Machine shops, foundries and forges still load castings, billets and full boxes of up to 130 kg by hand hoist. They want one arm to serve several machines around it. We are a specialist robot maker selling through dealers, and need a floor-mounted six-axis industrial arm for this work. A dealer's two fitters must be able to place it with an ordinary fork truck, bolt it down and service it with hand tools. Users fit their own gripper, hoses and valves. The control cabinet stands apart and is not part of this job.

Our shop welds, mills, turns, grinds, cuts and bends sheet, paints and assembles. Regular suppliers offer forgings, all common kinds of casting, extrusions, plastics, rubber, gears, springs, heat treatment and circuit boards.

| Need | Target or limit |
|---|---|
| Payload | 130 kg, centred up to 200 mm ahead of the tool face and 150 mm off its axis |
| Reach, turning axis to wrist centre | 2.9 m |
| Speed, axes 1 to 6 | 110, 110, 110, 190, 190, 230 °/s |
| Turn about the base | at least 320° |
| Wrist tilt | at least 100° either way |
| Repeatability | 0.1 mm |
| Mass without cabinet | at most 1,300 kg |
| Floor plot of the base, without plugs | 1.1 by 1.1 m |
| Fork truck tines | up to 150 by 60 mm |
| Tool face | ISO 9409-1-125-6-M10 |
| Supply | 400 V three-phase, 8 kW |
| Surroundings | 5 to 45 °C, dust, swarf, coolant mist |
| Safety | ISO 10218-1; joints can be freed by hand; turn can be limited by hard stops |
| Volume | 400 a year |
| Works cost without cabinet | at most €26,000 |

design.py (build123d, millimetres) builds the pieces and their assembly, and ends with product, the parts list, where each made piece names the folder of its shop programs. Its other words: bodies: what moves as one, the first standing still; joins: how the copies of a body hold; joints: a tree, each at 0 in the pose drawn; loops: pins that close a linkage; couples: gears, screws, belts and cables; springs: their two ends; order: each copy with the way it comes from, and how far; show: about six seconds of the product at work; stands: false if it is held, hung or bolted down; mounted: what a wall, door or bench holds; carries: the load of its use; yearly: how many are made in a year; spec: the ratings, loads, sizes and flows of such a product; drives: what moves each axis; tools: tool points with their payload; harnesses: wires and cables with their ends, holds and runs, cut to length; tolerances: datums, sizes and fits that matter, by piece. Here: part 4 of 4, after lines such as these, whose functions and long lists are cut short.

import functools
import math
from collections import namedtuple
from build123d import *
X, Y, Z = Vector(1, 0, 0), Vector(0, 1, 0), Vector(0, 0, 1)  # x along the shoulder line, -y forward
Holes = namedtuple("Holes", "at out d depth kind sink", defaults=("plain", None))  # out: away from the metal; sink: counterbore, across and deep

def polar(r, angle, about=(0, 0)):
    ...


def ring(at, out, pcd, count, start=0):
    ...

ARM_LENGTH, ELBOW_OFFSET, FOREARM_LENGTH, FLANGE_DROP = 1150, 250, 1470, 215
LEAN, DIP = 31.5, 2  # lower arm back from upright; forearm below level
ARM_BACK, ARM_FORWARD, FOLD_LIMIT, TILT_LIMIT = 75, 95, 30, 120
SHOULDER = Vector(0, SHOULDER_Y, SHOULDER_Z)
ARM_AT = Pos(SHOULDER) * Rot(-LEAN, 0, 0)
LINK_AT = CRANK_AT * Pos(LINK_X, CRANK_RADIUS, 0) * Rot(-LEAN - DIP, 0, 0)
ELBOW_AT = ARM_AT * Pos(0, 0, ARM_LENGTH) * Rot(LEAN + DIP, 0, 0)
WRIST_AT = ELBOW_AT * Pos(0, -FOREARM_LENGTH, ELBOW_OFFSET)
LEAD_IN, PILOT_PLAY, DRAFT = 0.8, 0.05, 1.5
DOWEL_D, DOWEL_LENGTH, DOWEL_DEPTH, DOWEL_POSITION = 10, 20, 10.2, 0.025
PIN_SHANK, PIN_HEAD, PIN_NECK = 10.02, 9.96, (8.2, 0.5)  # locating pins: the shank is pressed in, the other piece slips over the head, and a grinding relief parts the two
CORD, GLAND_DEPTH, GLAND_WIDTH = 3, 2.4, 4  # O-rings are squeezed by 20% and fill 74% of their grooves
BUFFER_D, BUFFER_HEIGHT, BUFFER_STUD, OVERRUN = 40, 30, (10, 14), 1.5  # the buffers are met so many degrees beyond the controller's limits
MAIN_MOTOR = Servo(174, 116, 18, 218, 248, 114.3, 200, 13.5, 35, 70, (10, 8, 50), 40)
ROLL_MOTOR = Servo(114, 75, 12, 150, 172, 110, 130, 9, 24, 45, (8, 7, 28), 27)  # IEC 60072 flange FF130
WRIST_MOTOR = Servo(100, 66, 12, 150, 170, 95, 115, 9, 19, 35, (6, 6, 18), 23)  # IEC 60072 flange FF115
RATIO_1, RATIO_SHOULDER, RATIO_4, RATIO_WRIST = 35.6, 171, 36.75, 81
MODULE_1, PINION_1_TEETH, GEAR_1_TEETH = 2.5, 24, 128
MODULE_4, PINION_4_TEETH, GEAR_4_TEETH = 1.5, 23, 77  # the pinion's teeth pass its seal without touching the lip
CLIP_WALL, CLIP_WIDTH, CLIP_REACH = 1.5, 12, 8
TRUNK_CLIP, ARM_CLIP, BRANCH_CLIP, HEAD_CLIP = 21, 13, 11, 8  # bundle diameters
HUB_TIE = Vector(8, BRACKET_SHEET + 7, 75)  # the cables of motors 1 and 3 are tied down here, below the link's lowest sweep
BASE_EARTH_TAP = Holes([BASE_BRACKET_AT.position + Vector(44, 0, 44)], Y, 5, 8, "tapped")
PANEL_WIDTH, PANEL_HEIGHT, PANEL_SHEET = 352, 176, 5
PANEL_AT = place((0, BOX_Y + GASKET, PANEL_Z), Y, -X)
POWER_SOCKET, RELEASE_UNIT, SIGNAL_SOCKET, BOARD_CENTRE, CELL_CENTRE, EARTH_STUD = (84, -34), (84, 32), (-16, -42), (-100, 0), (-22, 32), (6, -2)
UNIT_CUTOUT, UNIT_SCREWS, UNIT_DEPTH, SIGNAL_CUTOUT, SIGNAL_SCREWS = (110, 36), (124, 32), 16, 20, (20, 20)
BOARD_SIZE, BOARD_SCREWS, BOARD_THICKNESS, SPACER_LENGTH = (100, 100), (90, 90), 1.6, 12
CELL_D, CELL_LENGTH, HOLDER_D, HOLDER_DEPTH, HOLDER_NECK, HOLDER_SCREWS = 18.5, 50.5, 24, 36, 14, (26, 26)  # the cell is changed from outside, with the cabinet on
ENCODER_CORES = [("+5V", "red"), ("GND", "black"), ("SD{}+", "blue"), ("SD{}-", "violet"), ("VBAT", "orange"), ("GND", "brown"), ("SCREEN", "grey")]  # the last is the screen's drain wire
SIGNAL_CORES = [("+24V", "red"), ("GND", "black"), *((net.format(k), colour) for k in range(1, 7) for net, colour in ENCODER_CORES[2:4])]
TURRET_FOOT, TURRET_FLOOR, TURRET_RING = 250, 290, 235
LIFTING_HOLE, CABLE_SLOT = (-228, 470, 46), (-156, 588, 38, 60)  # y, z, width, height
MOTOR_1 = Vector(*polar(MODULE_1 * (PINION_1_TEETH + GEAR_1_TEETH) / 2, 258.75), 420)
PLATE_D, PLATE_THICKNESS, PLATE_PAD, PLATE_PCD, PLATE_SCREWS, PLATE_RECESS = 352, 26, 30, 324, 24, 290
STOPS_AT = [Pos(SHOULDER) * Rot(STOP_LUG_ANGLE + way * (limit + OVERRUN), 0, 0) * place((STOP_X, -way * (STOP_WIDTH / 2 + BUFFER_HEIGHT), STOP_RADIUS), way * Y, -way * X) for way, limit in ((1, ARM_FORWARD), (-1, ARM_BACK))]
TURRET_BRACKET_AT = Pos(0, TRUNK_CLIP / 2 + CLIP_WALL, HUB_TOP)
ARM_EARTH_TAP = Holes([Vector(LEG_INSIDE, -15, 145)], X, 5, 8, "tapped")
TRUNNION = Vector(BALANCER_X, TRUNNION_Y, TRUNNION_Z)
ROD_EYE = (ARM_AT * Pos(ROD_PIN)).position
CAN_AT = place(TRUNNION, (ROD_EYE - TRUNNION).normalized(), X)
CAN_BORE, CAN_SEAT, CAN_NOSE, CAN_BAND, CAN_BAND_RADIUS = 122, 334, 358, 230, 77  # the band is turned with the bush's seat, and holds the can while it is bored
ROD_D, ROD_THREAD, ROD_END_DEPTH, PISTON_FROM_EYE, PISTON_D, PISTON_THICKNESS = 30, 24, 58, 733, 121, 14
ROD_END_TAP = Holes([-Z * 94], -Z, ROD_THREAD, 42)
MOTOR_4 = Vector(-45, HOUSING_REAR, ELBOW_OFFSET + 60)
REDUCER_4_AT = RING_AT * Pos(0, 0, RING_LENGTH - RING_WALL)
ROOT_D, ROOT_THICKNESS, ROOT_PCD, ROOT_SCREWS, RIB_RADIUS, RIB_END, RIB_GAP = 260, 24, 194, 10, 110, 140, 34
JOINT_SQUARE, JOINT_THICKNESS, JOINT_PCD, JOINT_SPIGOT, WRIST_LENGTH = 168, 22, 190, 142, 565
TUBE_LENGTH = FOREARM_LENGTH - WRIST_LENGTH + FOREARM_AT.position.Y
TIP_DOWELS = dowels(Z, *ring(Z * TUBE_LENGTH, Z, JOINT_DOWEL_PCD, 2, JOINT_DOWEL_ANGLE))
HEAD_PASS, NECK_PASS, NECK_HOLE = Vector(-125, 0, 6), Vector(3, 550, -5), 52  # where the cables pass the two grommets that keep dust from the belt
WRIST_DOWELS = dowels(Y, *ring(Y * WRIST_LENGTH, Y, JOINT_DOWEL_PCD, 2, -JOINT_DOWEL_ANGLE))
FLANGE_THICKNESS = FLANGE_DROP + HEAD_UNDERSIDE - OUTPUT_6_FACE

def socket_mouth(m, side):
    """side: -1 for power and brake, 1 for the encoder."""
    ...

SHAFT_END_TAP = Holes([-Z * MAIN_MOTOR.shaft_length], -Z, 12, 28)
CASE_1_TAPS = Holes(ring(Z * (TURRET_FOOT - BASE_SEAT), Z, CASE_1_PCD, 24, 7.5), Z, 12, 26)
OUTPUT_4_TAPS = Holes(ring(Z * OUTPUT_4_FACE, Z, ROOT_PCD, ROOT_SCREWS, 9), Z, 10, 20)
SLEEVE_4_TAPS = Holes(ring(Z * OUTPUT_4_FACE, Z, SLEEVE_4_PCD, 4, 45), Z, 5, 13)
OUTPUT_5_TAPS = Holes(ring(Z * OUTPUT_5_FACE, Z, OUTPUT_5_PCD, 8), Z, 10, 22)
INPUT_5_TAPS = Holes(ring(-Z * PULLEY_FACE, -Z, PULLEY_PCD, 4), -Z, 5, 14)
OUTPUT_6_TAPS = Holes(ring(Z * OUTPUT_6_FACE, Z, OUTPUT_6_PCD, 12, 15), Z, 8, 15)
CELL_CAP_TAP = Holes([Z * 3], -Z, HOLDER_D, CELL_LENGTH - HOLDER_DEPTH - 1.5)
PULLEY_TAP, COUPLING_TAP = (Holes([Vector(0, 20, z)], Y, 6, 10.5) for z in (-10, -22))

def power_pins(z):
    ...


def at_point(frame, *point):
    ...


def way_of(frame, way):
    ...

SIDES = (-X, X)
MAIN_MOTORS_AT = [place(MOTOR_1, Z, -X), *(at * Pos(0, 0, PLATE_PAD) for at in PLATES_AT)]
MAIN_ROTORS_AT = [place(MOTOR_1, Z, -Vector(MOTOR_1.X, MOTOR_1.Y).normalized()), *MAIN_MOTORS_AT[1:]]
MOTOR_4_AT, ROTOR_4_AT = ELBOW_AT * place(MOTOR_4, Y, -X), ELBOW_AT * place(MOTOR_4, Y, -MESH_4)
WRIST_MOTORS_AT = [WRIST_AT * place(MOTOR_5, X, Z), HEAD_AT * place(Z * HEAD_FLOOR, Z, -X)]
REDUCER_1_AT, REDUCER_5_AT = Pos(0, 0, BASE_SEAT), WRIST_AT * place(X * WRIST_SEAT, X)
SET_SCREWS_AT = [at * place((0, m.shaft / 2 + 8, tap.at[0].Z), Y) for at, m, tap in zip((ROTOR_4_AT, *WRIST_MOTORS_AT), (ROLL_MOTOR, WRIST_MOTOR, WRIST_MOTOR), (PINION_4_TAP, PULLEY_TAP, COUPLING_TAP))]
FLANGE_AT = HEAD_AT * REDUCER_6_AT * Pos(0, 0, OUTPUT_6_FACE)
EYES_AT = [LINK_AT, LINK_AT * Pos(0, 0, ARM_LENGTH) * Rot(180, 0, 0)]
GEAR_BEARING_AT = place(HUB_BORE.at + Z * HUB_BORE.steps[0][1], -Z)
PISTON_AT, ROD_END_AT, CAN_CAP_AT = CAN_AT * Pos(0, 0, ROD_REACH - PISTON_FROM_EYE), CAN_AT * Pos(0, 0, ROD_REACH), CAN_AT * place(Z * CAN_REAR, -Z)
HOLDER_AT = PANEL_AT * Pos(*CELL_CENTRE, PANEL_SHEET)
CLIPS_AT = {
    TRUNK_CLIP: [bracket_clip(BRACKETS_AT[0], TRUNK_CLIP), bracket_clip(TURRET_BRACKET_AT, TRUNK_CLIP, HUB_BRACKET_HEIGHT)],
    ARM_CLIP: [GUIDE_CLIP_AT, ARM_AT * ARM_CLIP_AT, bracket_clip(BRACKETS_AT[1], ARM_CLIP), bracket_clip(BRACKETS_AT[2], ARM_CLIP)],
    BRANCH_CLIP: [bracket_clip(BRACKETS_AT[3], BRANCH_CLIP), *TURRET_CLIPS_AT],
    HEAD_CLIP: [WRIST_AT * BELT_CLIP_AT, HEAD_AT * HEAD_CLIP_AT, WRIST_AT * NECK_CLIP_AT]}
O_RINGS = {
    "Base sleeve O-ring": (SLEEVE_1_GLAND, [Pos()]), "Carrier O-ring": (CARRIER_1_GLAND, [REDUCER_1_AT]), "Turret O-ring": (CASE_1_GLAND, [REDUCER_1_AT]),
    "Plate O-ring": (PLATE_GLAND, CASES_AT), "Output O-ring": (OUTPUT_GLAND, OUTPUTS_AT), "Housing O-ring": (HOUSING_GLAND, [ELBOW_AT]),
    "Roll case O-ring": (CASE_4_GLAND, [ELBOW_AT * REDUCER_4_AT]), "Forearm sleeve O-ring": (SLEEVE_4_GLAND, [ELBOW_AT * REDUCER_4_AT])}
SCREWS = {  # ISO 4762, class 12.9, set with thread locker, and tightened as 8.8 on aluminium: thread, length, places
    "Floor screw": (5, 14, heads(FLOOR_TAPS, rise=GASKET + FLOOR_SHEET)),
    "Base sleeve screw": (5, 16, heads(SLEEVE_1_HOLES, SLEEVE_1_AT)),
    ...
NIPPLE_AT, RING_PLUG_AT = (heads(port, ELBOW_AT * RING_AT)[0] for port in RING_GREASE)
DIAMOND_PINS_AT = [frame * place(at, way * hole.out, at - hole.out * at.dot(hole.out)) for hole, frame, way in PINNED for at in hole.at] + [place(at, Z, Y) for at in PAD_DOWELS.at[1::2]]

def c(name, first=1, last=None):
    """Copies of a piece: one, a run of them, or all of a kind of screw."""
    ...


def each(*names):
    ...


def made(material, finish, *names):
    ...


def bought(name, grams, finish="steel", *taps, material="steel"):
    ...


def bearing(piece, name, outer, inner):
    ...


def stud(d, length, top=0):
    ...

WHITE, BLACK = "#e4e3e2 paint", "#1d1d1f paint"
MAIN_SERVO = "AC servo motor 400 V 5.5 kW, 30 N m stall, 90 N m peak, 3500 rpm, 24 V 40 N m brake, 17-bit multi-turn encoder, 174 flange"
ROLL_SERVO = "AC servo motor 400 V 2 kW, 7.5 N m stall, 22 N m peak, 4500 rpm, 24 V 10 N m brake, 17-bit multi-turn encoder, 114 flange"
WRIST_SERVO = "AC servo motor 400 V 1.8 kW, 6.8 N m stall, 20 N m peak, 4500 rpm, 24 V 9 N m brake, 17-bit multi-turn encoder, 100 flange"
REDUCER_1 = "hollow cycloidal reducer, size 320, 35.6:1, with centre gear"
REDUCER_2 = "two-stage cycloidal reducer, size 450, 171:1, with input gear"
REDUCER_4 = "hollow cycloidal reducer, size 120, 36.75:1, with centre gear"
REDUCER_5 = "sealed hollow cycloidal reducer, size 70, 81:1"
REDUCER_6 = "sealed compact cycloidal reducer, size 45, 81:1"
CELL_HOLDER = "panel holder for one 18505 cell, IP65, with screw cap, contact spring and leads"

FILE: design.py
ROD_EYE_UNIT = "spherical rod eye, bore 25, shank tapped M24 x 2, 68 kN"
SEALS = {"Base sleeve seal": ("80 x 100 x 10", 60), "Turret pinion seal": ("70 x 90 x 10", 52), "Input seal": ("50 x 72 x 8", 36), "Roll pinion seal": ("40 x 62 x 7", 26), "Forearm sleeve seal": ("45 x 62 x 8", 25)}
BRIGHT_SCREWS = [f"{name} screw" for name in ("Plate", "Block", "Trunnion", "Cap", "Ring", "Forearm", "Wrist", "Cover", "Access plate", "Earth")]
CLIPS = {"Trunk clip": TRUNK_CLIP, "Arm clip": ARM_CLIP, "Branch clip": BRANCH_CLIP, "Head clip": HEAD_CLIP}
PIECES = {
    **made("ductile iron", BLACK, "Base", "Balancer can"),  # the iron is EN-GJS-500-7, stress-relieved by the foundry
    **made("ductile iron", WHITE, "Turret", "Motor plate", "Lower arm", "Crank", "Link", "Elbow housing"),
    **made("aluminium A356", WHITE, "Reducer ring", "Forearm", "Wrist body", "Side cover", "Head"),  # heat-treated to T6 by the foundry
    **made("aluminium 6061-T6", WHITE, "Elbow cap"),
    **made("aluminium 5052-H32", WHITE, "Access plate"),
    **made("structural steel S355", WHITE, "Trunnion block"),
    **made("mild steel S235", BLACK, "Connector panel", "Floor plate"),
    **made("mild steel S235", "zinc steel", "Cable bracket", "Hub bracket", "Cable guide", "Nut bar"),
    **made("rubber NBR", "grey rubber", "Floor gasket", "Panel gasket", "Cover gasket", "Hatch gasket"),
    **made("steel C45", "blackened steel", "Base sleeve", "Forearm sleeve", "Piston", "Can cap"),
    **made("alloy steel 42CrMo4", "blackened steel", "Tool flange", "Elbow journal"),
    **made("alloy steel 42CrMo4", "zinc steel", "Link pin", "Trunnion pin", "Rod pin"),
    **made("alloy steel 42CrMo4", "chrome", "Balancer rod"),
    **made("case-hardening steel 16MnCr5", "ground steel", "Turret pinion", "Roll pinion"),
    **made("spring steel", "blackened steel", "Outer spring", "Inner spring"),
    **made("acetal (POM)", "white plastic", "Cable cartridge", "Spring guide", "Belt guard"),
    **made("FR4", "green", "Encoder board"),
    "Main motor": bought(MAIN_SERVO, 17000, BLACK), "Main rotor": bought(MAIN_SERVO, 7000, "steel", SHAFT_END_TAP),
    "Roll motor": bought(ROLL_SERVO, 5200, BLACK), "Roll rotor": bought(ROLL_SERVO, 1800),
    "Wrist motor": bought(WRIST_SERVO, 4200, BLACK), "Wrist rotor": bought(WRIST_SERVO, 1400),
    "Main key": bought("parallel key DIN 6885 A 10 x 8 x 50", 30), "Roll key": bought("parallel key DIN 6885 A 8 x 7 x 28", 12), "Wrist key": bought("parallel key DIN 6885 A 6 x 6 x 18", 5),
    "Turret reducer carrier": bought(REDUCER_1, 52000), "Turret reducer case": bought(REDUCER_1, 28000, "#262927 paint", CASE_1_TAPS), "Turret centre gear": bought(REDUCER_1, 14000),
    "Shoulder reducer case": bought(REDUCER_2, 19000), "Shoulder reducer output": bought(REDUCER_2, 27000), "Input gear": bought(REDUCER_2, 700),
    "Roll reducer case": bought(REDUCER_4, 4800), "Roll reducer output": bought(REDUCER_4, 15500, "steel", OUTPUT_4_TAPS, SLEEVE_4_TAPS), "Roll centre gear": bought(REDUCER_4, 2000),
    "Tilt reducer case": bought(REDUCER_5, 6000), "Tilt reducer output": bought(REDUCER_5, 5500, "steel", OUTPUT_5_TAPS), "Tilt reducer input": bought(REDUCER_5, 800, "steel", INPUT_5_TAPS),
    "Flange reducer case": bought(REDUCER_6, 3400, "#c9c9cb paint"), "Flange reducer output": bought(REDUCER_6, 4200, "steel", OUTPUT_6_TAPS), "Flange reducer input": bought(REDUCER_6, 240),
    "Coupling hub": bought("jaw coupling hub, size 19, bore 19 with keyway", 60, "aluminium", COUPLING_TAP, material="aluminium"),
    "Coupling spider": bought("jaw coupling spider, size 19, 98 Shore A", 7, "red plastic", material="TPU"),
    "Motor pulley": bought("timing pulley 8M, 22 teeth, 12 mm belt, flanged, bore 19, keyway", 320, "steel", PULLEY_TAP),
    "Reducer pulley": bought("timing pulley 8M, 32 teeth, 12 mm belt, unflanged, bored and drilled to order", 330),
    "Belt": {**bought("timing belt round-tooth 8 mm, 12 wide, polyurethane with carbon cords, endless, 720 long, 90 teeth", 40, "black rubber", material="TPU"), "flexible": True},
    **bearing("Gear bearing", "thin section ball bearing 6820 C3, 100 x 125 x 13", 160, 160),
    **bearing("Crank bearing", "sealed spherical roller bearing BS2-2210-2RS, 50 x 90 x 28", 280, 420),
    **bearing("Pinion bearing", "ball bearing 6008 C3, 40 x 68 x 15", 95, 95),
    **bearing("Elbow bearing", "sealed spherical roller bearing BS2-2210-2RS, 50 x 90 x 28", 280, 420),
    **bearing("Link bearing", "taper roller bearing 32008, 40 x 68 x 19, with Nilos grease ring", 90, 180),
    **{name: bought(f"rotary shaft seal {size}, type A, FKM", grams, "black rubber", material="rubber FKM") for name, (size, grams) in SEALS.items()},
    **{name: bought(f"O-ring {gland.bore:.0f} x {CORD}, NBR 70", round(gland.bore / 36), "black rubber", material="rubber NBR") for name, (gland, _) in O_RINGS.items()},
    "Seal washer": bought("copper sealing washer DIN 7603 A 12 x 18 x 1.5", 2, "copper", material="copper"),
    **{name: bought(f"rubber-lined steel P-clip DIN 3016, {d} mm, 12 wide, M4", d / 2, "zinc steel") for name, d in CLIPS.items()},
    "Rod end": bought(ROD_EYE_UNIT, 580, "zinc steel", ROD_END_TAP), "Rod end ball": bought(ROD_EYE_UNIT, 170, "chrome"),
    "Rod bush": bought("wrapped plain bush 30 x 34 x 40", 60, "bronze", material="bronze"), "Trunnion bush": bought("wrapped plain bush 25 x 28 x 15", 14, "bronze", material="bronze"),
    "Wear band": {**bought("piston guide strip off the roll, PTFE-bronze, 9.7 x 1.5, cut to length", 17, "brown plastic", material="PTFE"), "flexible": True},
    "Jam nut": bought("thin hexagon nut ISO 8675 M24 x 2", 60, "zinc steel", Holes([Z * 12], Z, ROD_THREAD, 12)),
    "Diamond pin": bought(f"diamond locating pin, hardened, shank {DOWEL_D} p6, head {PIN_HEAD}, {DOWEL_LENGTH} long", 10, "ground steel"),
    "Locating pin": bought(f"round locating pin, hardened, shank {DOWEL_D} p6, head {PIN_HEAD}, {DOWEL_LENGTH} long", 12, "ground steel"),
    "Circlip": bought("shaft circlip DIN 471 25 x 1.2", 2, "blackened steel", material="spring steel"),
    "Elbow shim": bought("shim rings DIN 988 50 x 62, pack of 1 mm", 8), "Cone spacer": bought("shim rings DIN 988 40 x 50, pack of 4 mm", 22),
    "Link spacer": bought("shim rings DIN 988 40 x 50, pack of 4 mm", 22), "Link washer": bought("heavy washer DIN 6340 M20, hardened, 21 x 50 x 6", 76, "zinc steel"),
    "Grommet": bought("split cable grommet for a 30 mm hole in a 14 mm wall, bore 18", 12, "black rubber", material="rubber NBR"),
    "Sleeve grommet": bought("split membrane grommet for a 70 mm tube and a 21 mm bundle", 20, "black rubber", material="rubber NBR"),
    "Cartridge grommet": bought("split rubber grommet 39.6 x 8, hole 7 cut 6 off centre, for an 8 mm bundle", 11, "black rubber", material="rubber NBR"),
    "Neck grommet": bought("split rubber grommet 52.6 x 8, hole 10 cut 6 off centre, for an 11 mm bundle", 20, "black rubber", material="rubber NBR"),
    "Buffer": {**bought("polyurethane stop buffer 40 x 30, 92 Shore A, stud M10", 65, "light grey plastic", material="TPU"), **stud(*BUFFER_STUD)},
    "Grease nipple": {**bought("grease nipple DIN 71412 A, M10", 6, "zinc steel"), **stud(10, 6)},
    "Grease plug": {**bought("headless screw plug M10 x 10, precoated with sealant", 4, "zinc steel"), **stud(10, 10)},
    "Power socket": bought("modular heavy-duty panel socket, 500 V, screw terminals: 12 of 40 A, 20 of 16 A and two for earth", 350, "grey paint", material="aluminium"),
    "Signal socket": bought("M23 flange socket, 17 pins", 50, "nickel", material="brass"),
    "Brake release": bought("brake release unit, IP65, key switch and six sunk hold-to-run buttons, 24 V 5 A", 220, "black plastic", material="PA6"),
    "Backup cell": bought("lithium cell ER18505 3.6 V 4 Ah", 30, "blue plastic"),
    "Cell holder": {**bought(CELL_HOLDER, 24, "black plastic", material="PA6"), **stud(HOLDER_D, HOLDER_NECK - 3, HOLDER_NECK)},
    "Cell cap": bought(CELL_HOLDER, 6, "black plastic", CELL_CAP_TAP, material="PA6"),
    "Board spacer": bought("hexagon standoff M3 x 12, tapped through", 2, "brass", Holes([Z * SPACER_LENGTH], Z, 3, SPACER_LENGTH), material="brass"),
    "Lock nut": {"bought": "ISO7040 M20"}, "Motor washer": {"bought": "ISO7089 M8"}, "Wrist washer": {"bought": "ISO7089 M12"}, "Set screw": {"bought": "ISO4026 M6x8"}, "Dowel": {"bought": f"ISO2338 {DOWEL_D}x{DOWEL_LENGTH}"},
    **{name: {"bought": f"ISO4762 M{d}x{length}", "finish": "zinc steel" if name in BRIGHT_SCREWS else "blackened steel"} for name, (d, length, _) in SCREWS.items()},
}

BODIES = {
    "base": c("Base"),
    "turret": each("Turret", "Turret reducer case", "Turret O-ring", "Gear bearing outer", "Base sleeve seal", "Turret pinion seal", "Turret screw", "Main motor screw", "Plate screw", "Block screw", "Trunnion screw", "Hub bracket", "Cable guide", "Arm clip")
    + [copy for name in ("Shoulder reducer case", "Plate O-ring", "Motor plate", "Input seal", "Buffer", "Trunnion block", "Trunnion pin") for copy in c(name, 1, 2)]
    + c("Main motor", 1, 3) + c("Grease plug", 1, 6) + c("Diamond pin", 7, 9) + c("Dowel", 1, 2) + c("Trunk clip", 2) + c("Bracket screw", 9, 12) + c("Branch clip", 2, 4) + c("Clip screw", 2, 3) + c("Clip screw", 8, 10),
    "centre gear 1": each("Turret centre gear", "Gear bearing inner"),
    "rotor 1": each("Main rotor", "Main key", "Turret pinion", "Seal washer", "Pinion screw"),
    **{f"rotor {k}": c("Main rotor", k) + c("Main key", k) + c("Seal washer", k) + c("Input gear", k - 1) + c("Input gear screw", k - 1, k - 1) for k in (2, 3)},
    "lower arm": each("Lower arm", "Shoulder reducer output", "Output O-ring", "Crank bearing outer", "Rod end ball", "Rod pin", "Circlip", "Journal screw", "Cap screw")
    + c("Output screw", 1, 12) + c("Elbow journal", 1, 2) + c("Elbow shim", 1, 2) + c("Elbow cap", 1, 2) + c("Elbow bearing inner", 1, 2) + c("Diamond pin", 2) + c("Buffer", 3, 4) + c("Cable bracket", 2) + c("Bracket screw", 3, 4) + c("Arm clip", 2, 3) + c("Clip screw", 4, 5) + c("Earth screw", 3),
    "crank": each("Crank", "Crank bearing inner", "Link pin", "Cone spacer", "Link spacer", "Link washer", "Lock nut") + c("Shoulder reducer output", 2) + c("Output O-ring", 2) + c("Output screw", 13, 24) + c("Link bearing inner", 1, 2) + c("Diamond pin", 3),
    "link": c("Link") + c("Link bearing outer", 1, 4),
    "can": each("Balancer can", "Can cap", "Rod bush", "Outer spring", "Inner spring") + c("Trunnion bush", 1, 2),
    "rod": each("Balancer rod", "Piston", "Wear band", "Spring guide", "Rod end", "Jam nut") + c("Lock nut", 3),
    "elbow": each("Elbow housing", "Roll motor", "Roll motor screw", "Pinion bearing outer", "Roll pinion seal", "Forearm sleeve seal", "Grommet", "Reducer ring", "Ring screw", "Roll reducer case", "Roll case screw", "Housing O-ring", "Roll case O-ring")
    + [f"{name}-2" for name in ("Link pin", "Cone spacer", "Link spacer", "Link washer", "Lock nut")] + c("Link bearing inner", 3, 4) + c("Elbow bearing outer", 1, 2)
    + c("Grease plug", 7) + c("Grease nipple") + c("Cable bracket", 3) + c("Bracket screw", 5, 6) + c("Arm clip", 4) + c("Clip screw", 6),
    "centre gear 4": c("Roll centre gear"),
    "rotor 4": each("Roll rotor", "Roll key", "Roll pinion", "Set screw", "Pinion bearing inner"),
    "forearm": each("Forearm", "Roll reducer output", "Forearm sleeve", "Forearm sleeve O-ring", "Forearm sleeve screw", "Forearm screw", "Wrist screw", "Wrist body", "Side cover", "Cover screw", "Access plate", "Access plate screw",
                    "Wrist motor", "Tilt motor screw", "Belt", "Tilt reducer case", "Tilt case screw", "Branch clip", "Head clip", "Belt guard", "Guard screw", "Neck grommet", "Cover gasket", "Hatch gasket")
    + c("Motor washer", 1, 4) + c("Nut bar", 1, 2) + c("Wrist washer", 1, 4) + c("Grease plug", 8, 9) + c("Locating pin", 1, 2) + c("Diamond pin", 4) + c("Cable bracket", 4) + c("Bracket screw", 7, 8) + c("Clip screw", 7) + c("Clip screw", 11) + c("Head clip", 3) + c("Clip screw", 13),
    "input 5": each("Tilt reducer input", "Reducer pulley", "Pulley screw"),
    "rotor 5": each("Wrist rotor", "Wrist key", "Motor pulley") + c("Set screw", 2),
    "head": each("Head", "Tilt reducer output", "Head screw", "Cable cartridge", "Cartridge screw", "Cartridge grommet", "Flange motor screw", "Flange reducer case", "Flange case screw") + c("Wrist motor", 2) + c("Diamond pin", 5) + c("Head clip", 2) + c("Clip screw", 12),
    "rotor 6": each("Coupling spider", "Flange reducer input") + c("Wrist rotor", 2) + c("Wrist key", 2, 3) + c("Coupling hub", 1, 2) + c("Set screw", 3),
    "flange": each("Tool flange", "Flange reducer output", "Flange screw") + c("Diamond pin", 6),
}

PRESSED = [
    ("Base sleeve-1", c("Sleeve grommet")), ("Cable cartridge-1", c("Cartridge grommet")), ("Wrist body-1", c("Neck grommet")), ("Turret-1", each("Base sleeve seal", "Turret pinion seal")), ("Turret centre gear-1", c("Gear bearing inner")),
    ("Motor plate-1", c("Input seal")), ("Motor plate-2", c("Input seal", 2)), ("Crank-1", c("Crank bearing inner")),
    ("Link-1", c("Link bearing outer", 1, 4)), ("Balancer rod-1", c("Spring guide")), ("Balancer can-1", c("Rod bush") + c("Trunnion bush", 1, 2)),
    ("Elbow housing-1", c("Elbow bearing outer", 1, 2) + each("Pinion bearing outer", "Roll pinion seal", "Forearm sleeve seal")),
    ("Roll pinion-1", c("Pinion bearing inner")), ("Forearm-1", c("Locating pin", 1, 2)), ("Turret-1", c("Diamond pin", 7, 9)),
    *((seat, c("Diamond pin", k)) for k, seat in enumerate(c("Base") + c("Shoulder reducer output", 1, 2) + each("Forearm", "Head", "Tool flange"), 1))]

FORWARD, UP_ARM, UP_ELBOW, ALONG_CAN = way_of(ELBOW_AT, -Y), way_of(ARM_AT, Z), way_of(ELBOW_AT, Z), way_of(CAN_AT, Z)
OVER_LIP = Vector(0, -750, 250)  # out of the turret's bowl
SPREAD = 90 - LEAN - DIP  # between lower arm and forearm, as drawn


def hinge(name, on, moves, at, axis, *limits):
    return {"name": name, "type": "hinge", "on": on, "moves": moves, "at": at, "axis": axis, **({"range": limits} if limits else {})}


JOINTS = [
    hinge("axis 1", "base", "turret", Z * TURRET_FOOT, Z, -180, 180),  # the ranges are the controller's; axes 2 and 3 have buffers beyond them, and axis 1 takes stop blocks
    hinge("axis 2", "turret", "lower arm", SHOULDER, X, LEAN - ARM_BACK, LEAN + ARM_FORWARD),
    hinge("axis 3", "lower arm", "elbow", ELBOW_AT.position, X, SPREAD - 180 + FOLD_LIMIT, SPREAD - FOLD_LIMIT),  # taken at the elbow; motor 3 really turns the crank
    hinge("axis 4", "elbow", "forearm", at_point(ELBOW_AT, REDUCER_4_AT.position), FORWARD, -280, 280),
    hinge("axis 5", "forearm", "head", WRIST_AT.position, X, DIP - 90 - TILT_LIMIT, DIP - 90 + TILT_LIMIT),
    hinge("axis 6", "head", "flange", FLANGE_AT.position, -Z, -2700, 2700),
    hinge("crank", "turret", "crank", SHOULDER, X),
    hinge("link", "crank", "link", LINK_AT.position, X),
    hinge("trunnion", "turret", "can", TRUNNION, X),
    {"name": "stroke", "type": "slide", "on": "can", "moves": "rod", "at": at_point(CAN_AT, Z * CAN_NOSE), "axis": ALONG_CAN, "range": [-70, 205]},  # axis 2 sets and ends this stroke
    hinge("centre gear 1", "turret", "centre gear 1", GEAR_BEARING_AT.position, Z),
    *(hinge(f"rotor {k}", "turret", f"rotor {k}", at.position, axis) for k, at, axis in zip((1, 2, 3), MAIN_MOTORS_AT, (Z, X, X))),
    hinge("centre gear 4", "elbow", "centre gear 4", at_point(ELBOW_AT, REDUCER_4_AT.position), FORWARD),
    hinge("rotor 4", "elbow", "rotor 4", MOTOR_4_AT.position, FORWARD),
    hinge("input 5", "forearm", "input 5", REDUCER_5_AT.position, X),
    hinge("rotor 5", "forearm", "rotor 5", WRIST_MOTORS_AT[0].position, X),
    hinge("rotor 6", "head", "rotor 6", WRIST_MOTORS_AT[1].position, -Z)]

COUPLES = [
    {"follows": "centre gear 1", "drive": "axis 1", "ratio": RATIO_1, "between": each("Turret centre gear", "Turret reducer carrier"), "unit": True},
    {"follows": "rotor 1", "drive": "centre gear 1", "ratio": -GEAR_1_TEETH / PINION_1_TEETH, "between": each("Turret pinion", "Turret centre gear")},
    {"follows": "rotor 2", "drive": "axis 2", "ratio": RATIO_SHOULDER, "between": each("Input gear", "Shoulder reducer output"), "unit": True},
    {"follows": "rotor 3", "drive": "crank", "ratio": RATIO_SHOULDER, "between": ["Input gear-2", "Shoulder reducer output-2"], "unit": True},
    {"follows": "centre gear 4", "drive": "axis 4", "ratio": RATIO_4, "between": each("Roll centre gear", "Roll reducer output"), "unit": True},
    {"follows": "rotor 4", "drive": "centre gear 4", "ratio": -GEAR_4_TEETH / PINION_4_TEETH, "between": each("Roll pinion", "Roll centre gear")},
    {"follows": "input 5", "drive": "axis 5", "ratio": -RATIO_WRIST, "between": each("Tilt reducer input", "Tilt reducer output"), "unit": True},
    {"follows": "rotor 5", "drive": "input 5", "between": each("Motor pulley", "Reducer pulley"), "belt": "Belt-1"},
    {"follows": "rotor 6", "drive": "axis 6", "ratio": -RATIO_WRIST, "between": each("Flange reducer input", "Flange reducer output"), "unit": True}]


def put(names, way=None, travel=60):
    return {"put": names, **({"from": way, "travel": travel} if way else {})}


def lead(names, *moves):
    return {"put": names, "path": moves}


def drive_in(name, first=1, last=None, further=15, aside=None):
    """Screws that all go in the same way. aside: the way to their holes' line, where that is shut in."""
    _, length, places = SCREWS[name]
    names, way = c(name, first, last), way_of(places[first - 1], Z)
    return lead(names, way * (length + further), aside) if aside else put(names, way, length + further)


def group(name, steps, way=None, travel=60):
    return [{"group": name, "steps": steps}, put(["@" + name], way, travel)]


def diamond_pin(k):
    return put(c("Diamond pin", k), way_of(DIAMOND_PINS_AT[k - 1], Z), 30)


def clipped(clip, screw):
    return [put([clip], way_of(SCREWS["Clip screw"][2][screw - 1], Z), 25), drive_in("Clip screw", screw, screw)]


def bracketed(piece, k, clip, screw, **way_in):
    """The clip is closed round the harness in the open, and its bracket is then screwed down."""
    way = way_of(SCREWS["Bracket screw"][2][2 * k - 1], Z)
    return [*group(f"bracket {k}", [put([piece]), *clipped(clip, screw)], way, 70), drive_in("Bracket screw", 2 * k - 1, 2 * k, **way_in)]


def set_screw(k):
    return put(c("Set screw", k), way_of(SET_SCREWS_AT[k - 1], Z), 30)


def rings(name, k=1):
    return c(name + " outer", k) + c(name + " inner", k)


def main_drive(k, gear, screw):
    at = MAIN_ROTORS_AT[k - 1]
    steps = [put(c("Main motor", k) + c("Main rotor", k)), put(c("Main key", k), way_of(at, X), 20), put(gear, way_of(at, -Z), 80), put(c("Seal washer", k), way_of(at, -Z), 25), screw]
    return [*group(f"drive {k}", steps, way_of(at, Z), 140), drive_in("Main motor screw", 4 * k - 3, 4 * k)]


def shoulder_side(k, side):
    return [*group(f"gearing {k + 1}", [put(c("Shoulder reducer case", k) + c("Shoulder reducer output", k)), diamond_pin(k + 1), put(c("Output O-ring", k), -side, 20)], side, 130),
            drive_in("Output screw", 12 * k - 11, 12 * k), put(c("Plate O-ring", k), side),
            put(c("Motor plate", k), side), drive_in("Plate screw", PLATE_SCREWS * (k - 1) + 1, PLATE_SCREWS * k), put(c("Input seal", k) + c("Grease plug", 2 * k + 1, 2 * k + 2), side),
            *main_drive(k + 1, c("Input gear", k), drive_in("Input gear screw", k, k))]


ORDER = [
    *group("foot", [put(c("Base")), diamond_pin(1), put(c("Grease nipple", 2), -Z), put(c("Floor gasket"), -Z), put(c("Floor plate"), -Z), drive_in("Floor screw"), put(c("Grease plug", 10, 11), Z)]),
    put(c("Base sleeve O-ring"), Z), put(c("Base sleeve"), Z), drive_in("Base sleeve screw"),
    *group("gearing 1", [put(each("Turret reducer carrier", "Turret reducer case", "Turret centre gear")), put(rings("Gear bearing"), Z), put(c("Carrier O-ring"), -Z, 20)], Z, 220), drive_in("Carrier screw"), put(c("Turret O-ring"), Z, 120),
    *group("turret", [put(c("Turret")), *map(diamond_pin, (7, 8, 9)), put(c("Base sleeve seal"), -Z, 120), put(c("Turret pinion seal") + c("Grease plug", 1, 2), Z),
                      *(put(c("Buffer", k), way_of(at, Z), 30) for k, at in enumerate(STOPS_AT, 1))], Z, 130),
    drive_in("Turret screw"),
    *main_drive(1, c("Turret pinion"), drive_in("Pinion screw")),
    *group("arm", [put(c("Lower arm")), put(c("Buffer", 3, 4), way_of(ARM_AT, Y)), put(each("Rod end", "Rod end ball"), -ALONG_CAN, 150), put(c("Rod pin"), X, 70), put(c("Circlip"), -X, 10),
                   *group("crank", [put(c("Crank")), put(rings("Crank bearing"), -X)], X)], Z, 500),
    *shoulder_side(1, -X), *shoulder_side(2, X),
    # A press holds the piston in while the cap is screwed home. The balancer really goes in with the arm upright, and the cap's jack screws set the rod to its pin
    *group("balancer", [put(c("Balancer can")), put(c("Rod bush"), ALONG_CAN), put(c("Trunnion bush"), -X), put(c("Trunnion bush", 2), X), put(each("Outer spring", "Inner spring"), -ALONG_CAN, 630),
                        *group("plunger", [put(c("Balancer rod")), put(c("Spring guide"), -ALONG_CAN, 280), put(c("Piston"), -ALONG_CAN), put(c("Lock nut", 3), -ALONG_CAN), {"put": c("Wear band"), "in_place": "opened"}], -ALONG_CAN, 820),
                        put(c("Jam nut"), ALONG_CAN), put(c("Can cap"), -ALONG_CAN)], -ALONG_CAN, 680),
    put(c("Dowel", 1, 2), Z, 130), put(c("Trunnion block", 1, 2), Z, 130), drive_in("Block screw"),
    put(c("Trunnion pin"), -X, 75), drive_in("Trunnion screw", 1, 6), put(c("Trunnion pin", 2), X, 75), drive_in("Trunnion screw", 7, 12),
    *group("elbow", [put(c("Elbow housing")), put(rings("Elbow bearing"), -X), put(rings("Elbow bearing", 2), X),
                     put(each("Roll pinion seal", "Forearm sleeve seal"), FORWARD), put(rings("Pinion bearing"), FORWARD)], UP_ARM, 300),
    *(step for k, side in enumerate(SIDES, 1) for step in (*group(f"journal {k}", [put(c("Elbow journal", k)), put(c("Elbow shim", k), -side, 30)], side, 110), drive_in("Journal screw", 6 * k - 5, 6 * k), put(c("Elbow cap", k), side), drive_in("Cap screw", 3 * k - 2, 3 * k))),
    *group("link", [put(c("Link")), *(step for k in (1, 2) for step in (put(rings("Link bearing", 2 * k - 1), -X), put(c("Cone spacer", k), X), put(rings("Link bearing", 2 * k), X)))], Y, 250),
    put(c("Link spacer", 1, 2), Y, 120), put(c("Link pin"), -X, 135), put(c("Link pin", 2), X, 135),
    lead(c("Link washer"), X * 35, Y * 200), lead(c("Lock nut"), X * 32, Y * 200), put(c("Link washer", 2), -X), put(c("Lock nut", 2), -X),
    *group("drive 4", [put(each("Roll motor", "Roll rotor")), put(c("Roll key"), way_of(ROTOR_4_AT, X), 20), put(c("Roll pinion"), FORWARD), set_screw(1)], -FORWARD, 240), drive_in("Roll motor screw"),
    put(c("Housing O-ring"), FORWARD),
    *group("roll gearing", [put(each("Roll reducer case", "Roll reducer output", "Roll centre gear")), {"put": c("Roll case O-ring"), "in_place": "opened"},  # the O-ring is stretched over the pilot
                            put(c("Reducer ring"), FORWARD, 110), drive_in("Roll case screw"), put(c("Grease plug", 7), way_of(RING_PLUG_AT, Z), 20), put(c("Grease nipple"), way_of(NIPPLE_AT, Z), 20)], FORWARD),
    drive_in("Ring screw"), put(c("Forearm sleeve O-ring"), FORWARD), put(c("Forearm sleeve"), FORWARD, 140), drive_in("Forearm sleeve screw"),
    *group("forearm", [put(c("Forearm")), diamond_pin(4), put(c("Locating pin", 1, 2), FORWARD, 30)], FORWARD), *(drive_in("Forearm screw", k, k, RIB_END) for k in range(1, ROOT_SCREWS + 1)),
    # The arm's harness, finished and tested on the bench, is threaded now, while the base's box and the forearm's tip are open
    *bracketed("Cable bracket-1", 1, "Trunk clip-1", 1), drive_in("Earth screw", 2, 2, 300), put(c("Sleeve grommet"), Z), *bracketed("Hub bracket-1", 5, "Trunk clip-2", 2, further=48, aside=Y * 800),
    *(lead(copy, X * 130, -Y * 800) for copy in (c("Branch clip", 2), c("Clip screw", 8))), *clipped("Branch clip-3", 9), *clipped("Branch clip-4", 10),
    {"group": "guide", "steps": [put(c("Cable guide")), *clipped("Arm clip-1", 3)]}, lead(["@guide"], -X * 8, OVER_LIP), drive_in("Bracket screw", 11, 12, aside=OVER_LIP),
    *clipped("Arm clip-2", 4), drive_in("Earth screw", 3, 3, 34, -UP_ARM * 800), *bracketed("Cable bracket-2", 2, "Arm clip-3", 5), *bracketed("Cable bracket-3", 3, "Arm clip-4", 6, further=160, aside=FORWARD * 800),
    put(c("Grommet"), -FORWARD), *bracketed("Cable bracket-4", 4, "Branch clip-1", 7),
    *group("wrist", [
        put(c("Wrist body")), put(c("Grease plug", 8, 9), X), put(each("Tilt reducer case", "Tilt reducer output", "Tilt reducer input"), X), drive_in("Tilt case screw"),
        *group("drive 5", [put(each("Wrist motor", "Wrist rotor")), put(c("Wrist key"), UP_ELBOW, 20), put(c("Motor pulley"), -X), set_screw(2)], X, 280), lead(c("Nut bar", 1, 2), X * 165, -FORWARD * 25, X * 75), put(c("Motor washer", 1, 4), -X), drive_in("Tilt motor screw"),
        put(c("Reducer pulley"), -X), drive_in("Pulley screw"), put(c("Belt"), -X), put(c("Belt guard"), -X), drive_in("Guard screw"),
        *group("head", [put(c("Head")), diamond_pin(5)], X), drive_in("Head screw"), put(c("Cable cartridge"), X, 120), drive_in("Cartridge screw"), put(c("Cartridge grommet"), X, 120), *(step for k in (1, 2, 3) for step in clipped(f"Head clip-{k}", 10 + k)),
        *group("drive 6", [put(c("Wrist motor", 2) + c("Wrist rotor", 2)), put(c("Wrist key", 2), -X, 20), put(c("Coupling hub"), -Z), set_screw(3), put(c("Coupling spider"), -Z)], Z, 280), drive_in("Flange motor screw", further=220),
        *group("flange gearing", [put(each("Flange reducer case", "Flange reducer output", "Flange reducer input")), lead(c("Wrist key", 3), -X * 5, Z * 60), put(c("Coupling hub", 2), Z)], -Z), drive_in("Flange case screw"),
        *group("flange", [put(c("Tool flange")), diamond_pin(6)], -Z), drive_in("Flange screw")], FORWARD, 90),
    *(step for k in (1, 3, 2, 4) for step in (put(c("Wrist washer", k), -FORWARD), drive_in("Wrist screw", k, k))),
    lead(c("Neck grommet"), FORWARD * 30, -UP_ELBOW * 28, FORWARD * 150, X * 120),  # through the hatch, below the plugs
    *group("panel", [put(c("Connector panel")), put(each("Power socket", "Signal socket", "Brake release", "Cell holder"), Y), drive_in("Unit screw"), drive_in("Socket screw"), drive_in("Earth screw", 1, 1),
                     put(c("Backup cell"), Y), put(c("Cell cap"), Y), put(c("Panel gasket"), -Y), put(c("Board spacer", 1, 4), -Y), drive_in("Spacer screw"), put(c("Encoder board"), -Y), drive_in("Board screw")], Y),
    drive_in("Panel screw"), put(c("Cover gasket"), -X), put(c("Side cover"), -X), drive_in("Cover screw"), put(c("Hatch gasket"), X), put(c("Access plate"), X), drive_in("Access plate screw")]

# ---- Wiring. Every supply comes from the controller's cabinet, whose stop circuit cuts the drives and lets the brakes fall in.
# 400 V, one inverter an axis: at stall torque 18 A to each of motors 1 to 3 and 6 A to each of motors 4 to 6, three times that for a second, through the power socket.
# 24 V, 5 A, and six brake outputs: through the power socket and the brake release unit to the brakes, in the motors' power plugs.
# 24 V, 0.2 A, through the signal socket: the encoder board makes 5 V, 0.6 A of it, and passes each encoder's RS-485 pair on.
# 3.6 V from the backup cell keeps the encoders' turn counts while the cabinet is off.
MOTORS = dict(enumerate(zip(c("Main motor", 1, 3) + c("Roll motor") + c("Wrist motor", 1, 2), [*MAIN_MOTORS_AT, MOTOR_4_AT, *WRIST_MOTORS_AT], [MAIN_MOTOR] * 3 + [ROLL_MOTOR] + [WRIST_MOTOR] * 2), 1))
PLUGGED = {5: "Wrist screw-4", 6: "Flange motor screw-4"}  # the wrist parts from the arm at four plugs under its hatch
BEHIND_UNITS = PANEL_SHEET - UNIT_DEPTH
POWER_AT = PANEL_AT * Pos(*POWER_SOCKET, 0)


def motor_ends(k):
    copy, at, m = MOTORS[k]
    plugs = ("M23 6", "M17 8") if m is MAIN_MOTOR else ("M17 6", "M12 8")
    return {f"{name} {k}": {"on": copy, "by": plug, "at": at_point(at, socket_mouth(m, side)), "out": way_of(at, -Z), "row": way_of(at, X), **({"after": PLUGGED[k]} if k in PLUGGED else {})}
            for name, side, plug in zip(("motor", "encoder"), (-1, 1), plugs)}


def motor_cores(k):
    """Net, wire and current, in the order of the power plug's pins."""
    size, amps = ("4 mm2 flex PTFE 600 V", 18) if MOTORS[k][2] is MAIN_MOTOR else ("1 mm2 flex PTFE 600 V", 6)
    return [*((f"{phase}{k}", f"{size} black", amps) for phase in "UVW"), ("PE", f"{size} green-yellow"),
            (f"BRAKE{k}+", "AWG22 flex PTFE 600 V red", 0.8), (f"BRAKE{k}-", "AWG22 flex PTFE 600 V blue", 0.8)]


def motor_wires(k, sources, plug):
    return [[net, source, f"{plug}.{n}", *wire] for n, ((net, *wire), source) in enumerate(zip(motor_cores(k), sources), 1)]


def feed_wires(k):
    sources = [*(f"power.{3 * k - n}" for n in (2, 1, 0)), f"power.{18 + k}", f"release out.{k}", f"release out.{6 + k}"]
    return [*motor_wires(k, sources, "head power" if k == 6 else f"motor {k}"), [f"RELEASE{k}", f"power.{24 + k}", f"release in.{k}", "AWG22 flex white", 0.8]]


def encoder_cable(k, start, end, first=0):
    cores = [[net.format(k), str(first + n), str(n), colour, 0.1] for n, (net, colour) in enumerate(ENCODER_CORES, 1)]
    return {"kind": "7x0.08 screened twisted-pair robot cable", "d": 4, "from": start, "to": end, "cores": cores}


def encoder_feed(k):
    return encoder_cable(k, "main encoders" if k <= 3 else "wrist encoders", "head encoder" if k == 6 else f"encoder {k}", len(ENCODER_CORES) * ((k - 1) % 3))


def head_plugs(way, mates):
    """One half of the two inline pairs."""
    return {name: {"by": plug, "body": "forearm", "at": at_point(WRIST_AT, 25, 405, z), "out": way_of(WRIST_AT, way), "row": X, "mates": f"{mates}.{name}", "after": PLUGGED[5]}
            for name, plug, z in (("head power", "Mini-Fit 2x3", 12), ("head encoder", "Micro-Fit 2x4", 32))}


def held(name, k):
    d = CLIPS[name]
    at, screw = CLIPS_AT[d][k - 1], k + sum(len(places) for size, places in CLIPS_AT.items() if size > d)
    return {"by": f"{name}-{k}", "at": at_point(at, Z * (d / 2 + CLIP_WALL)), "along": way_of(at, Y), "after": f"Clip screw-{screw}"}


def breakout(frame, at, along):
    return {"at": at_point(frame, *at), "along": way_of(frame, Vector(along).normalized())}


def past(frame, *points):
    return [at_point(frame, *p) for p in points]


def on_board(ref):
    return {"board": "Encoder board-1", "ref": ref}


def covered(cover, *via):
    return {"via": via, "cover": cover}

SLOT_Y, SLOT_Z = CABLE_SLOT[:2]
TAILS = [("split 1", 67, 80), ("split 2", 105, 100), ("split 3", 85, 115), ("split 4", 70, 80), ("neck", 225, 220), ("head", 70, 115)]  # to each motor's two plugs
SLEEVE = "grey sleeve"  # outside the base every 400 V wire has a second skin


def tails(k):
    split, power, encoder = TAILS[k - 1]
    return [covered("sleeve", split, power, f"motor {k}"), [split, encoder, f"encoder {k}"]]


HARNESSES = [
    {"name": "Arm", "after": f"Forearm screw-{ROOT_SCREWS}",
     "ends": {"power": {"on": "Power socket-1", "by": "ferrule", "at": at_point(POWER_AT, Z * BEHIND_UNITS), "out": -Y,
                        "pins": {**{str(n): at_point(POWER_AT, p) for n, p in enumerate(power_pins(BEHIND_UNITS), 1)}, "PE": at_point(POWER_AT, -49, 0, BEHIND_UNITS), "PE2": at_point(POWER_AT, 49, 0, BEHIND_UNITS)}},
              **{name: {"on": "Brake release-1", "by": plug, "at": at_point(PANEL_AT * Pos(*RELEASE_UNIT, 0), x, 0, BEHIND_UNITS), "out": -Y, "row": X} for name, plug, x in (("release in", "Micro-Fit 2x4", 25), ("release out", "Micro-Fit 2x6", -25))},
              "earth": {"on": "Earth screw-1", "by": "ring M5", "at": at_point(PANEL_AT, *EARTH_STUD, 0), "out": -Z, "row": -Y},
              "base earth": {"on": "Earth screw-2", "by": "ring M5", "at": BASE_EARTH_TAP.at[0], "out": X, "row": Y},
              "arm earth": {"on": "Earth screw-3", "by": "ring M5", "at": at_point(ARM_AT, ARM_EARTH_TAP.at[0]), "out": way_of(ARM_AT, -Y), "row": X},
              "main encoders": {**on_board("J2"), "keyed": "labels"}, "wrist encoders": {**on_board("J3"), "keyed": "labels"},
              **{name: end for k in range(1, 6) for name, end in motor_ends(k).items()}, **head_plugs(Y, "Head")},
     "holds": {"base": held("Trunk clip", 1), "hub": held("Trunk clip", 2), "guide": held("Arm clip", 1), "arm root": held("Arm clip", 2), "fork": held("Arm clip", 3), "elbow": held("Arm clip", 4),
               "wrist": held("Branch clip", 1), "near cheek": held("Branch clip", 2), "far cheek": held("Branch clip", 3), "dome": held("Branch clip", 4),
               "hub foot": {"tie": "Hub bracket-1", "at": at_point(TURRET_BRACKET_AT, HUB_TIE), "along": Z, "after": "Bracket screw-10"},
               "panel": breakout(Pos(), (-10, 320, 76), (0, 1, 0.2)), "split 1": breakout(Pos(), (MOTOR_1.X, -70, 490), (0, -0.4, 1)),
               "split 2": breakout(Pos(), (-385, -300, 612), (-1, -1, 0)), "split 3": breakout(Pos(), (385, -300, 612), (1, -1, 0)),
               "split 4": breakout(ELBOW_AT, (MOTOR_4.X, 30, 220), (0, 1, 0.3)), "neck": breakout(WRIST_AT, (0, 490, 0), (0, 1, 0))},
     "runs": [["power", 150, "panel"], ["release out", 155, "panel"], ["main encoders", 185, "panel"], ["wrist encoders", 165, "panel"], ["power", 95, "release in"], ["power", 105, "earth"], ["panel", 200, "base earth"], ["arm root", 100, "arm earth"],
              covered("braid", "panel", 110, "base", 655, [0, 60, 66], [0, 0, 160], [0, 0, 354], "hub"),
              covered(SLEEVE, "hub", 255, [6, 30, 580], [12, 60, 530], "hub foot", 255, [42, 14, 385], [32, -30, 375], [-15, -52, 415], "split 1"),
              covered(SLEEVE, "hub", 360, [-35, 12, 570], [-72, 15, 520], [-80, -15, 400], "dome", 245, [-210, -55, 355], [-270, -70, 410], "near cheek", 330, [-290, SLOT_Y + 22, SLOT_Z - 35], [-315, SLOT_Y + 3, SLOT_Z], [-348, SLOT_Y - 12, SLOT_Z], [-366, -225, 600], "split 2"),
              covered(SLEEVE, "hub foot", 335, [50, 26, 380], [130, -10, 370], [195, -70, 410], "far cheek", 390, [232, SLOT_Y + 8, SLOT_Z - 15], [345, SLOT_Y - 20, SLOT_Z], "split 3"),
              covered(SLEEVE, "hub", 245, [-30, -14, 565], [-70, -32, 530], [-110, -55, 490], "guide"),
              covered(SLEEVE, "guide", 465, "arm root"),
              covered(SLEEVE, "arm root", 905, *past(ARM_AT, (-140, -100, 170), (-100, -30, 450), (-55, 8, 780)), "fork"),
              covered(SLEEVE, "fork", 335, "elbow"),
              covered("braid", "elbow", 1000, *past(ELBOW_AT, (-25, -35, 170), (-8, -72, 236), *((0, y, ELBOW_OFFSET + rise) for y, rise in ((-130, -2), (-200, 6), (-270, 13), (-340, 24), (-500, 40)))), "wrist"),
              covered(SLEEVE, "elbow", 200, *past(ELBOW_AT, (-40, -28, 150), (MOTOR_4.X, -28, 200), (MOTOR_4.X, 5, 215)), "split 4"),
              covered(SLEEVE, "wrist", 105, *past(WRIST_AT, NECK_PASS), "neck"), covered("sleeve", "neck", 85, "head power"), ["neck", 95, "head encoder"],
              *(run for k in range(1, 6) for run in tails(k))],
     "wires": [*(wire for k in MOTORS for wire in feed_wires(k)), ["+24V brakes", "power.31", "release in.7", "AWG20 flex red", 4.8], ["0V brakes", "power.32", "release in.8", "AWG20 flex blue", 4.8],
               ["PE", "power.PE", "earth.1", "4 mm2 flex PTFE green-yellow"], ["PE", "power.PE2", "base earth.1", "4 mm2 flex PTFE green-yellow"], ["PE", "base earth.1", "arm earth.1", "1 mm2 flex PTFE 600 V green-yellow"]],
     "cables": [encoder_feed(k) for k in MOTORS]},
    {"name": "Head", "after": "Cartridge screw-3",  # under the side cover it lies like a clock spring, which winds and unwinds with axis 5
     "ends": {**head_plugs(-Y, "Arm"), **motor_ends(6)},
     "holds": {"belt room": held("Head clip", 1), "head": held("Head clip", 2), "neck": held("Head clip", 3)},
     "runs": [covered("sleeve", "head power", 60, "neck"), ["head encoder", 55, "neck"],
              covered(SLEEVE, "neck", 405, *past(WRIST_AT, (0, 290, 58), (-35, 230, 62), (-80, 196, 30), (-130, 190, 0), (-170, 148, 6)), "belt room"),
              covered("braid", "belt room", 545, *past(WRIST_AT, *((-188, *polar(r, a)) for r, a in ((88, 60), (80, 110), (78, 160), (72, 210), (48, 250))), (-165, 4, 0), HEAD_PASS, (-80, -6, 6)), "head"),
              *tails(6)],
     "wires": motor_wires(6, [f"head power.{n}" for n in range(1, 7)], "motor 6"),
     "cables": [encoder_cable(6, "head encoder", "encoder 6")]},
    {"name": "Signals", "after": "Board screw-4",
     "ends": {"socket": {"on": "Signal socket-1", "by": "solder", "at": at_point(PANEL_AT, *SIGNAL_SOCKET, PANEL_SHEET - 12), "out": -Y,
                         "pins": {str(n): at_point(PANEL_AT, p) for n, p in enumerate(ring((*SIGNAL_SOCKET, PANEL_SHEET - 12), Z, 13, 14), 1)}},
              "board": on_board("J1")},
     "runs": [covered("twisted", "socket", 95, "board")],
     "wires": [[net, f"socket.{n}", f"board.{n}", f"AWG26 {colour}", 0.2] for n, (net, colour) in enumerate(SIGNAL_CORES, 1)]},
    {"name": "Backup", "after": "Board screw-4",
     "ends": {"cell": {"on": "Cell holder-1", "by": "lead", "at": at_point(HOLDER_AT, -Z * HOLDER_DEPTH), "out": -Y, "row": X}, "board": on_board("J4")},
     "runs": [["cell", 65, "board"]],
     "wires": [["CELL", "cell.1", "board.1", "AWG26 red", 0.001], ["GND", "cell.2", "board.2", "AWG26 black", 0.001]]}]


def dowel_pair(holes, *datums):
    """Two round pins go in only where their holes lie true."""
    return {"datums": datums, "features": [{"at": at - holes.out * holes.depth / 2, "d": holes.d, "size": "H7", "position": DOWEL_POSITION, "ra": 0.8} for at in holes.at]}


TOLERANCES = {  # datums: the joint's face, then its pilot
    "Forearm": dowel_pair(TIP_DOWELS, Vector(JOINT_SPIGOT / 2 + 6, 0, TUBE_LENGTH), Vector(JOINT_SPIGOT / 2, 0, TUBE_LENGTH - 3)),
    "Wrist body": dowel_pair(WRIST_DOWELS, Vector(JOINT_SPIGOT / 2 + 6, WRIST_LENGTH, 0), Vector((JOINT_SPIGOT - PILOT_PLAY) / 2, WRIST_LENGTH + 2, 0))}

product = {
    "name": "Six-axis parallel-link industrial arm, 130 kg",
    "yearly": 400,
    "pieces": PIECES,
    "bodies": BODIES,
    "joins": [*([copy, seat, "press"] for seat, pressed in PRESSED for copy in pressed),
              ["Circlip-1", "Rod pin-1", "snap"]],
    "joints": JOINTS,
    "loops": [{"between": ["link", "elbow"], "at": EYES_AT[1].position, "axis": X}, {"between": ["rod", "lower arm"], "at": ROD_EYE, "axis": X}],
    "couples": COUPLES,
    "springs": [{"copy": copy, "from": ["rod", PISTON_AT.position], "to": ["can", at_point(CAN_AT, Z * CAN_SEAT)]} for copy in each("Outer spring", "Inner spring")],
    "drives": [  # rated: stall torque x ratio x 0.85, or the reducer's rating where that is lower; peak: the reducer's start and stop torque
        {"joint": "axis 1", "by": each("Main motor", "Main rotor"), "rated": 3130, "peak": 7840, "speed": 110, "brake": True},
        {"joint": "axis 2", "by": ["Main motor-2", "Main rotor-2"], "rated": 4360, "peak": 11000, "speed": 110, "brake": True},  # the link takes the forearm's moment to motor 3, and the balancer 63% of the rest with the arm level
        {"joint": "axis 3", "by": ["Main motor-3", "Main rotor-3"], "rated": 4360, "peak": 11000, "speed": 110, "brake": True, "with": "axis 2"},
        {"joint": "axis 4", "by": each("Roll motor", "Roll rotor"), "rated": 740, "peak": 2150, "speed": 190, "brake": True},
        {"joint": "axis 5", "by": each("Wrist motor", "Wrist rotor"), "rated": 650, "peak": 1700, "speed": 190, "brake": True},
        {"joint": "axis 6", "by": ["Wrist motor-2", "Wrist rotor-2"], "rated": 440, "peak": 1100, "speed": 230, "brake": True}],
    "tools": [{"on": "Tool flange-1", "at": at_point(FLANGE_AT, Z * FLANGE_THICKNESS), "payload_kg": 130}],
    "carries": [{"on": ["Tool flange-1"], "newtons": 1275}],
    "tolerances": TOLERANCES,
    "harnesses": HARNESSES,
    "order": ORDER,
    "show": [
        {"move": {"axis 1": -40, "axis 2": 70, "axis 3": -30, "axis 4": 0, "axis 5": -40, "axis 6": 0}, "seconds": 1.5},
        {"move": {"axis 1": -10, "axis 2": 25, "axis 3": -35, "axis 4": 0, "axis 5": 10, "axis 6": 90}, "seconds": 1.2},
        {"move": {"axis 1": 70, "axis 2": 55, "axis 3": -65, "axis 4": 90, "axis 5": -115, "axis 6": -90}, "seconds": 1.8},
        {"move": {"axis 1": 0, "axis 2": 0, "axis 3": 0, "axis 4": 0, "axis 5": 0, "axis 6": 0}, "seconds": 1.8}],
    "stands": False,
    "mounted": ["Base-1"],
    "spec": {"grams": 1165000, "volts": 400, "watts": 8000, "mates": [["Tool flange-1", "PCD 125"]]},
}
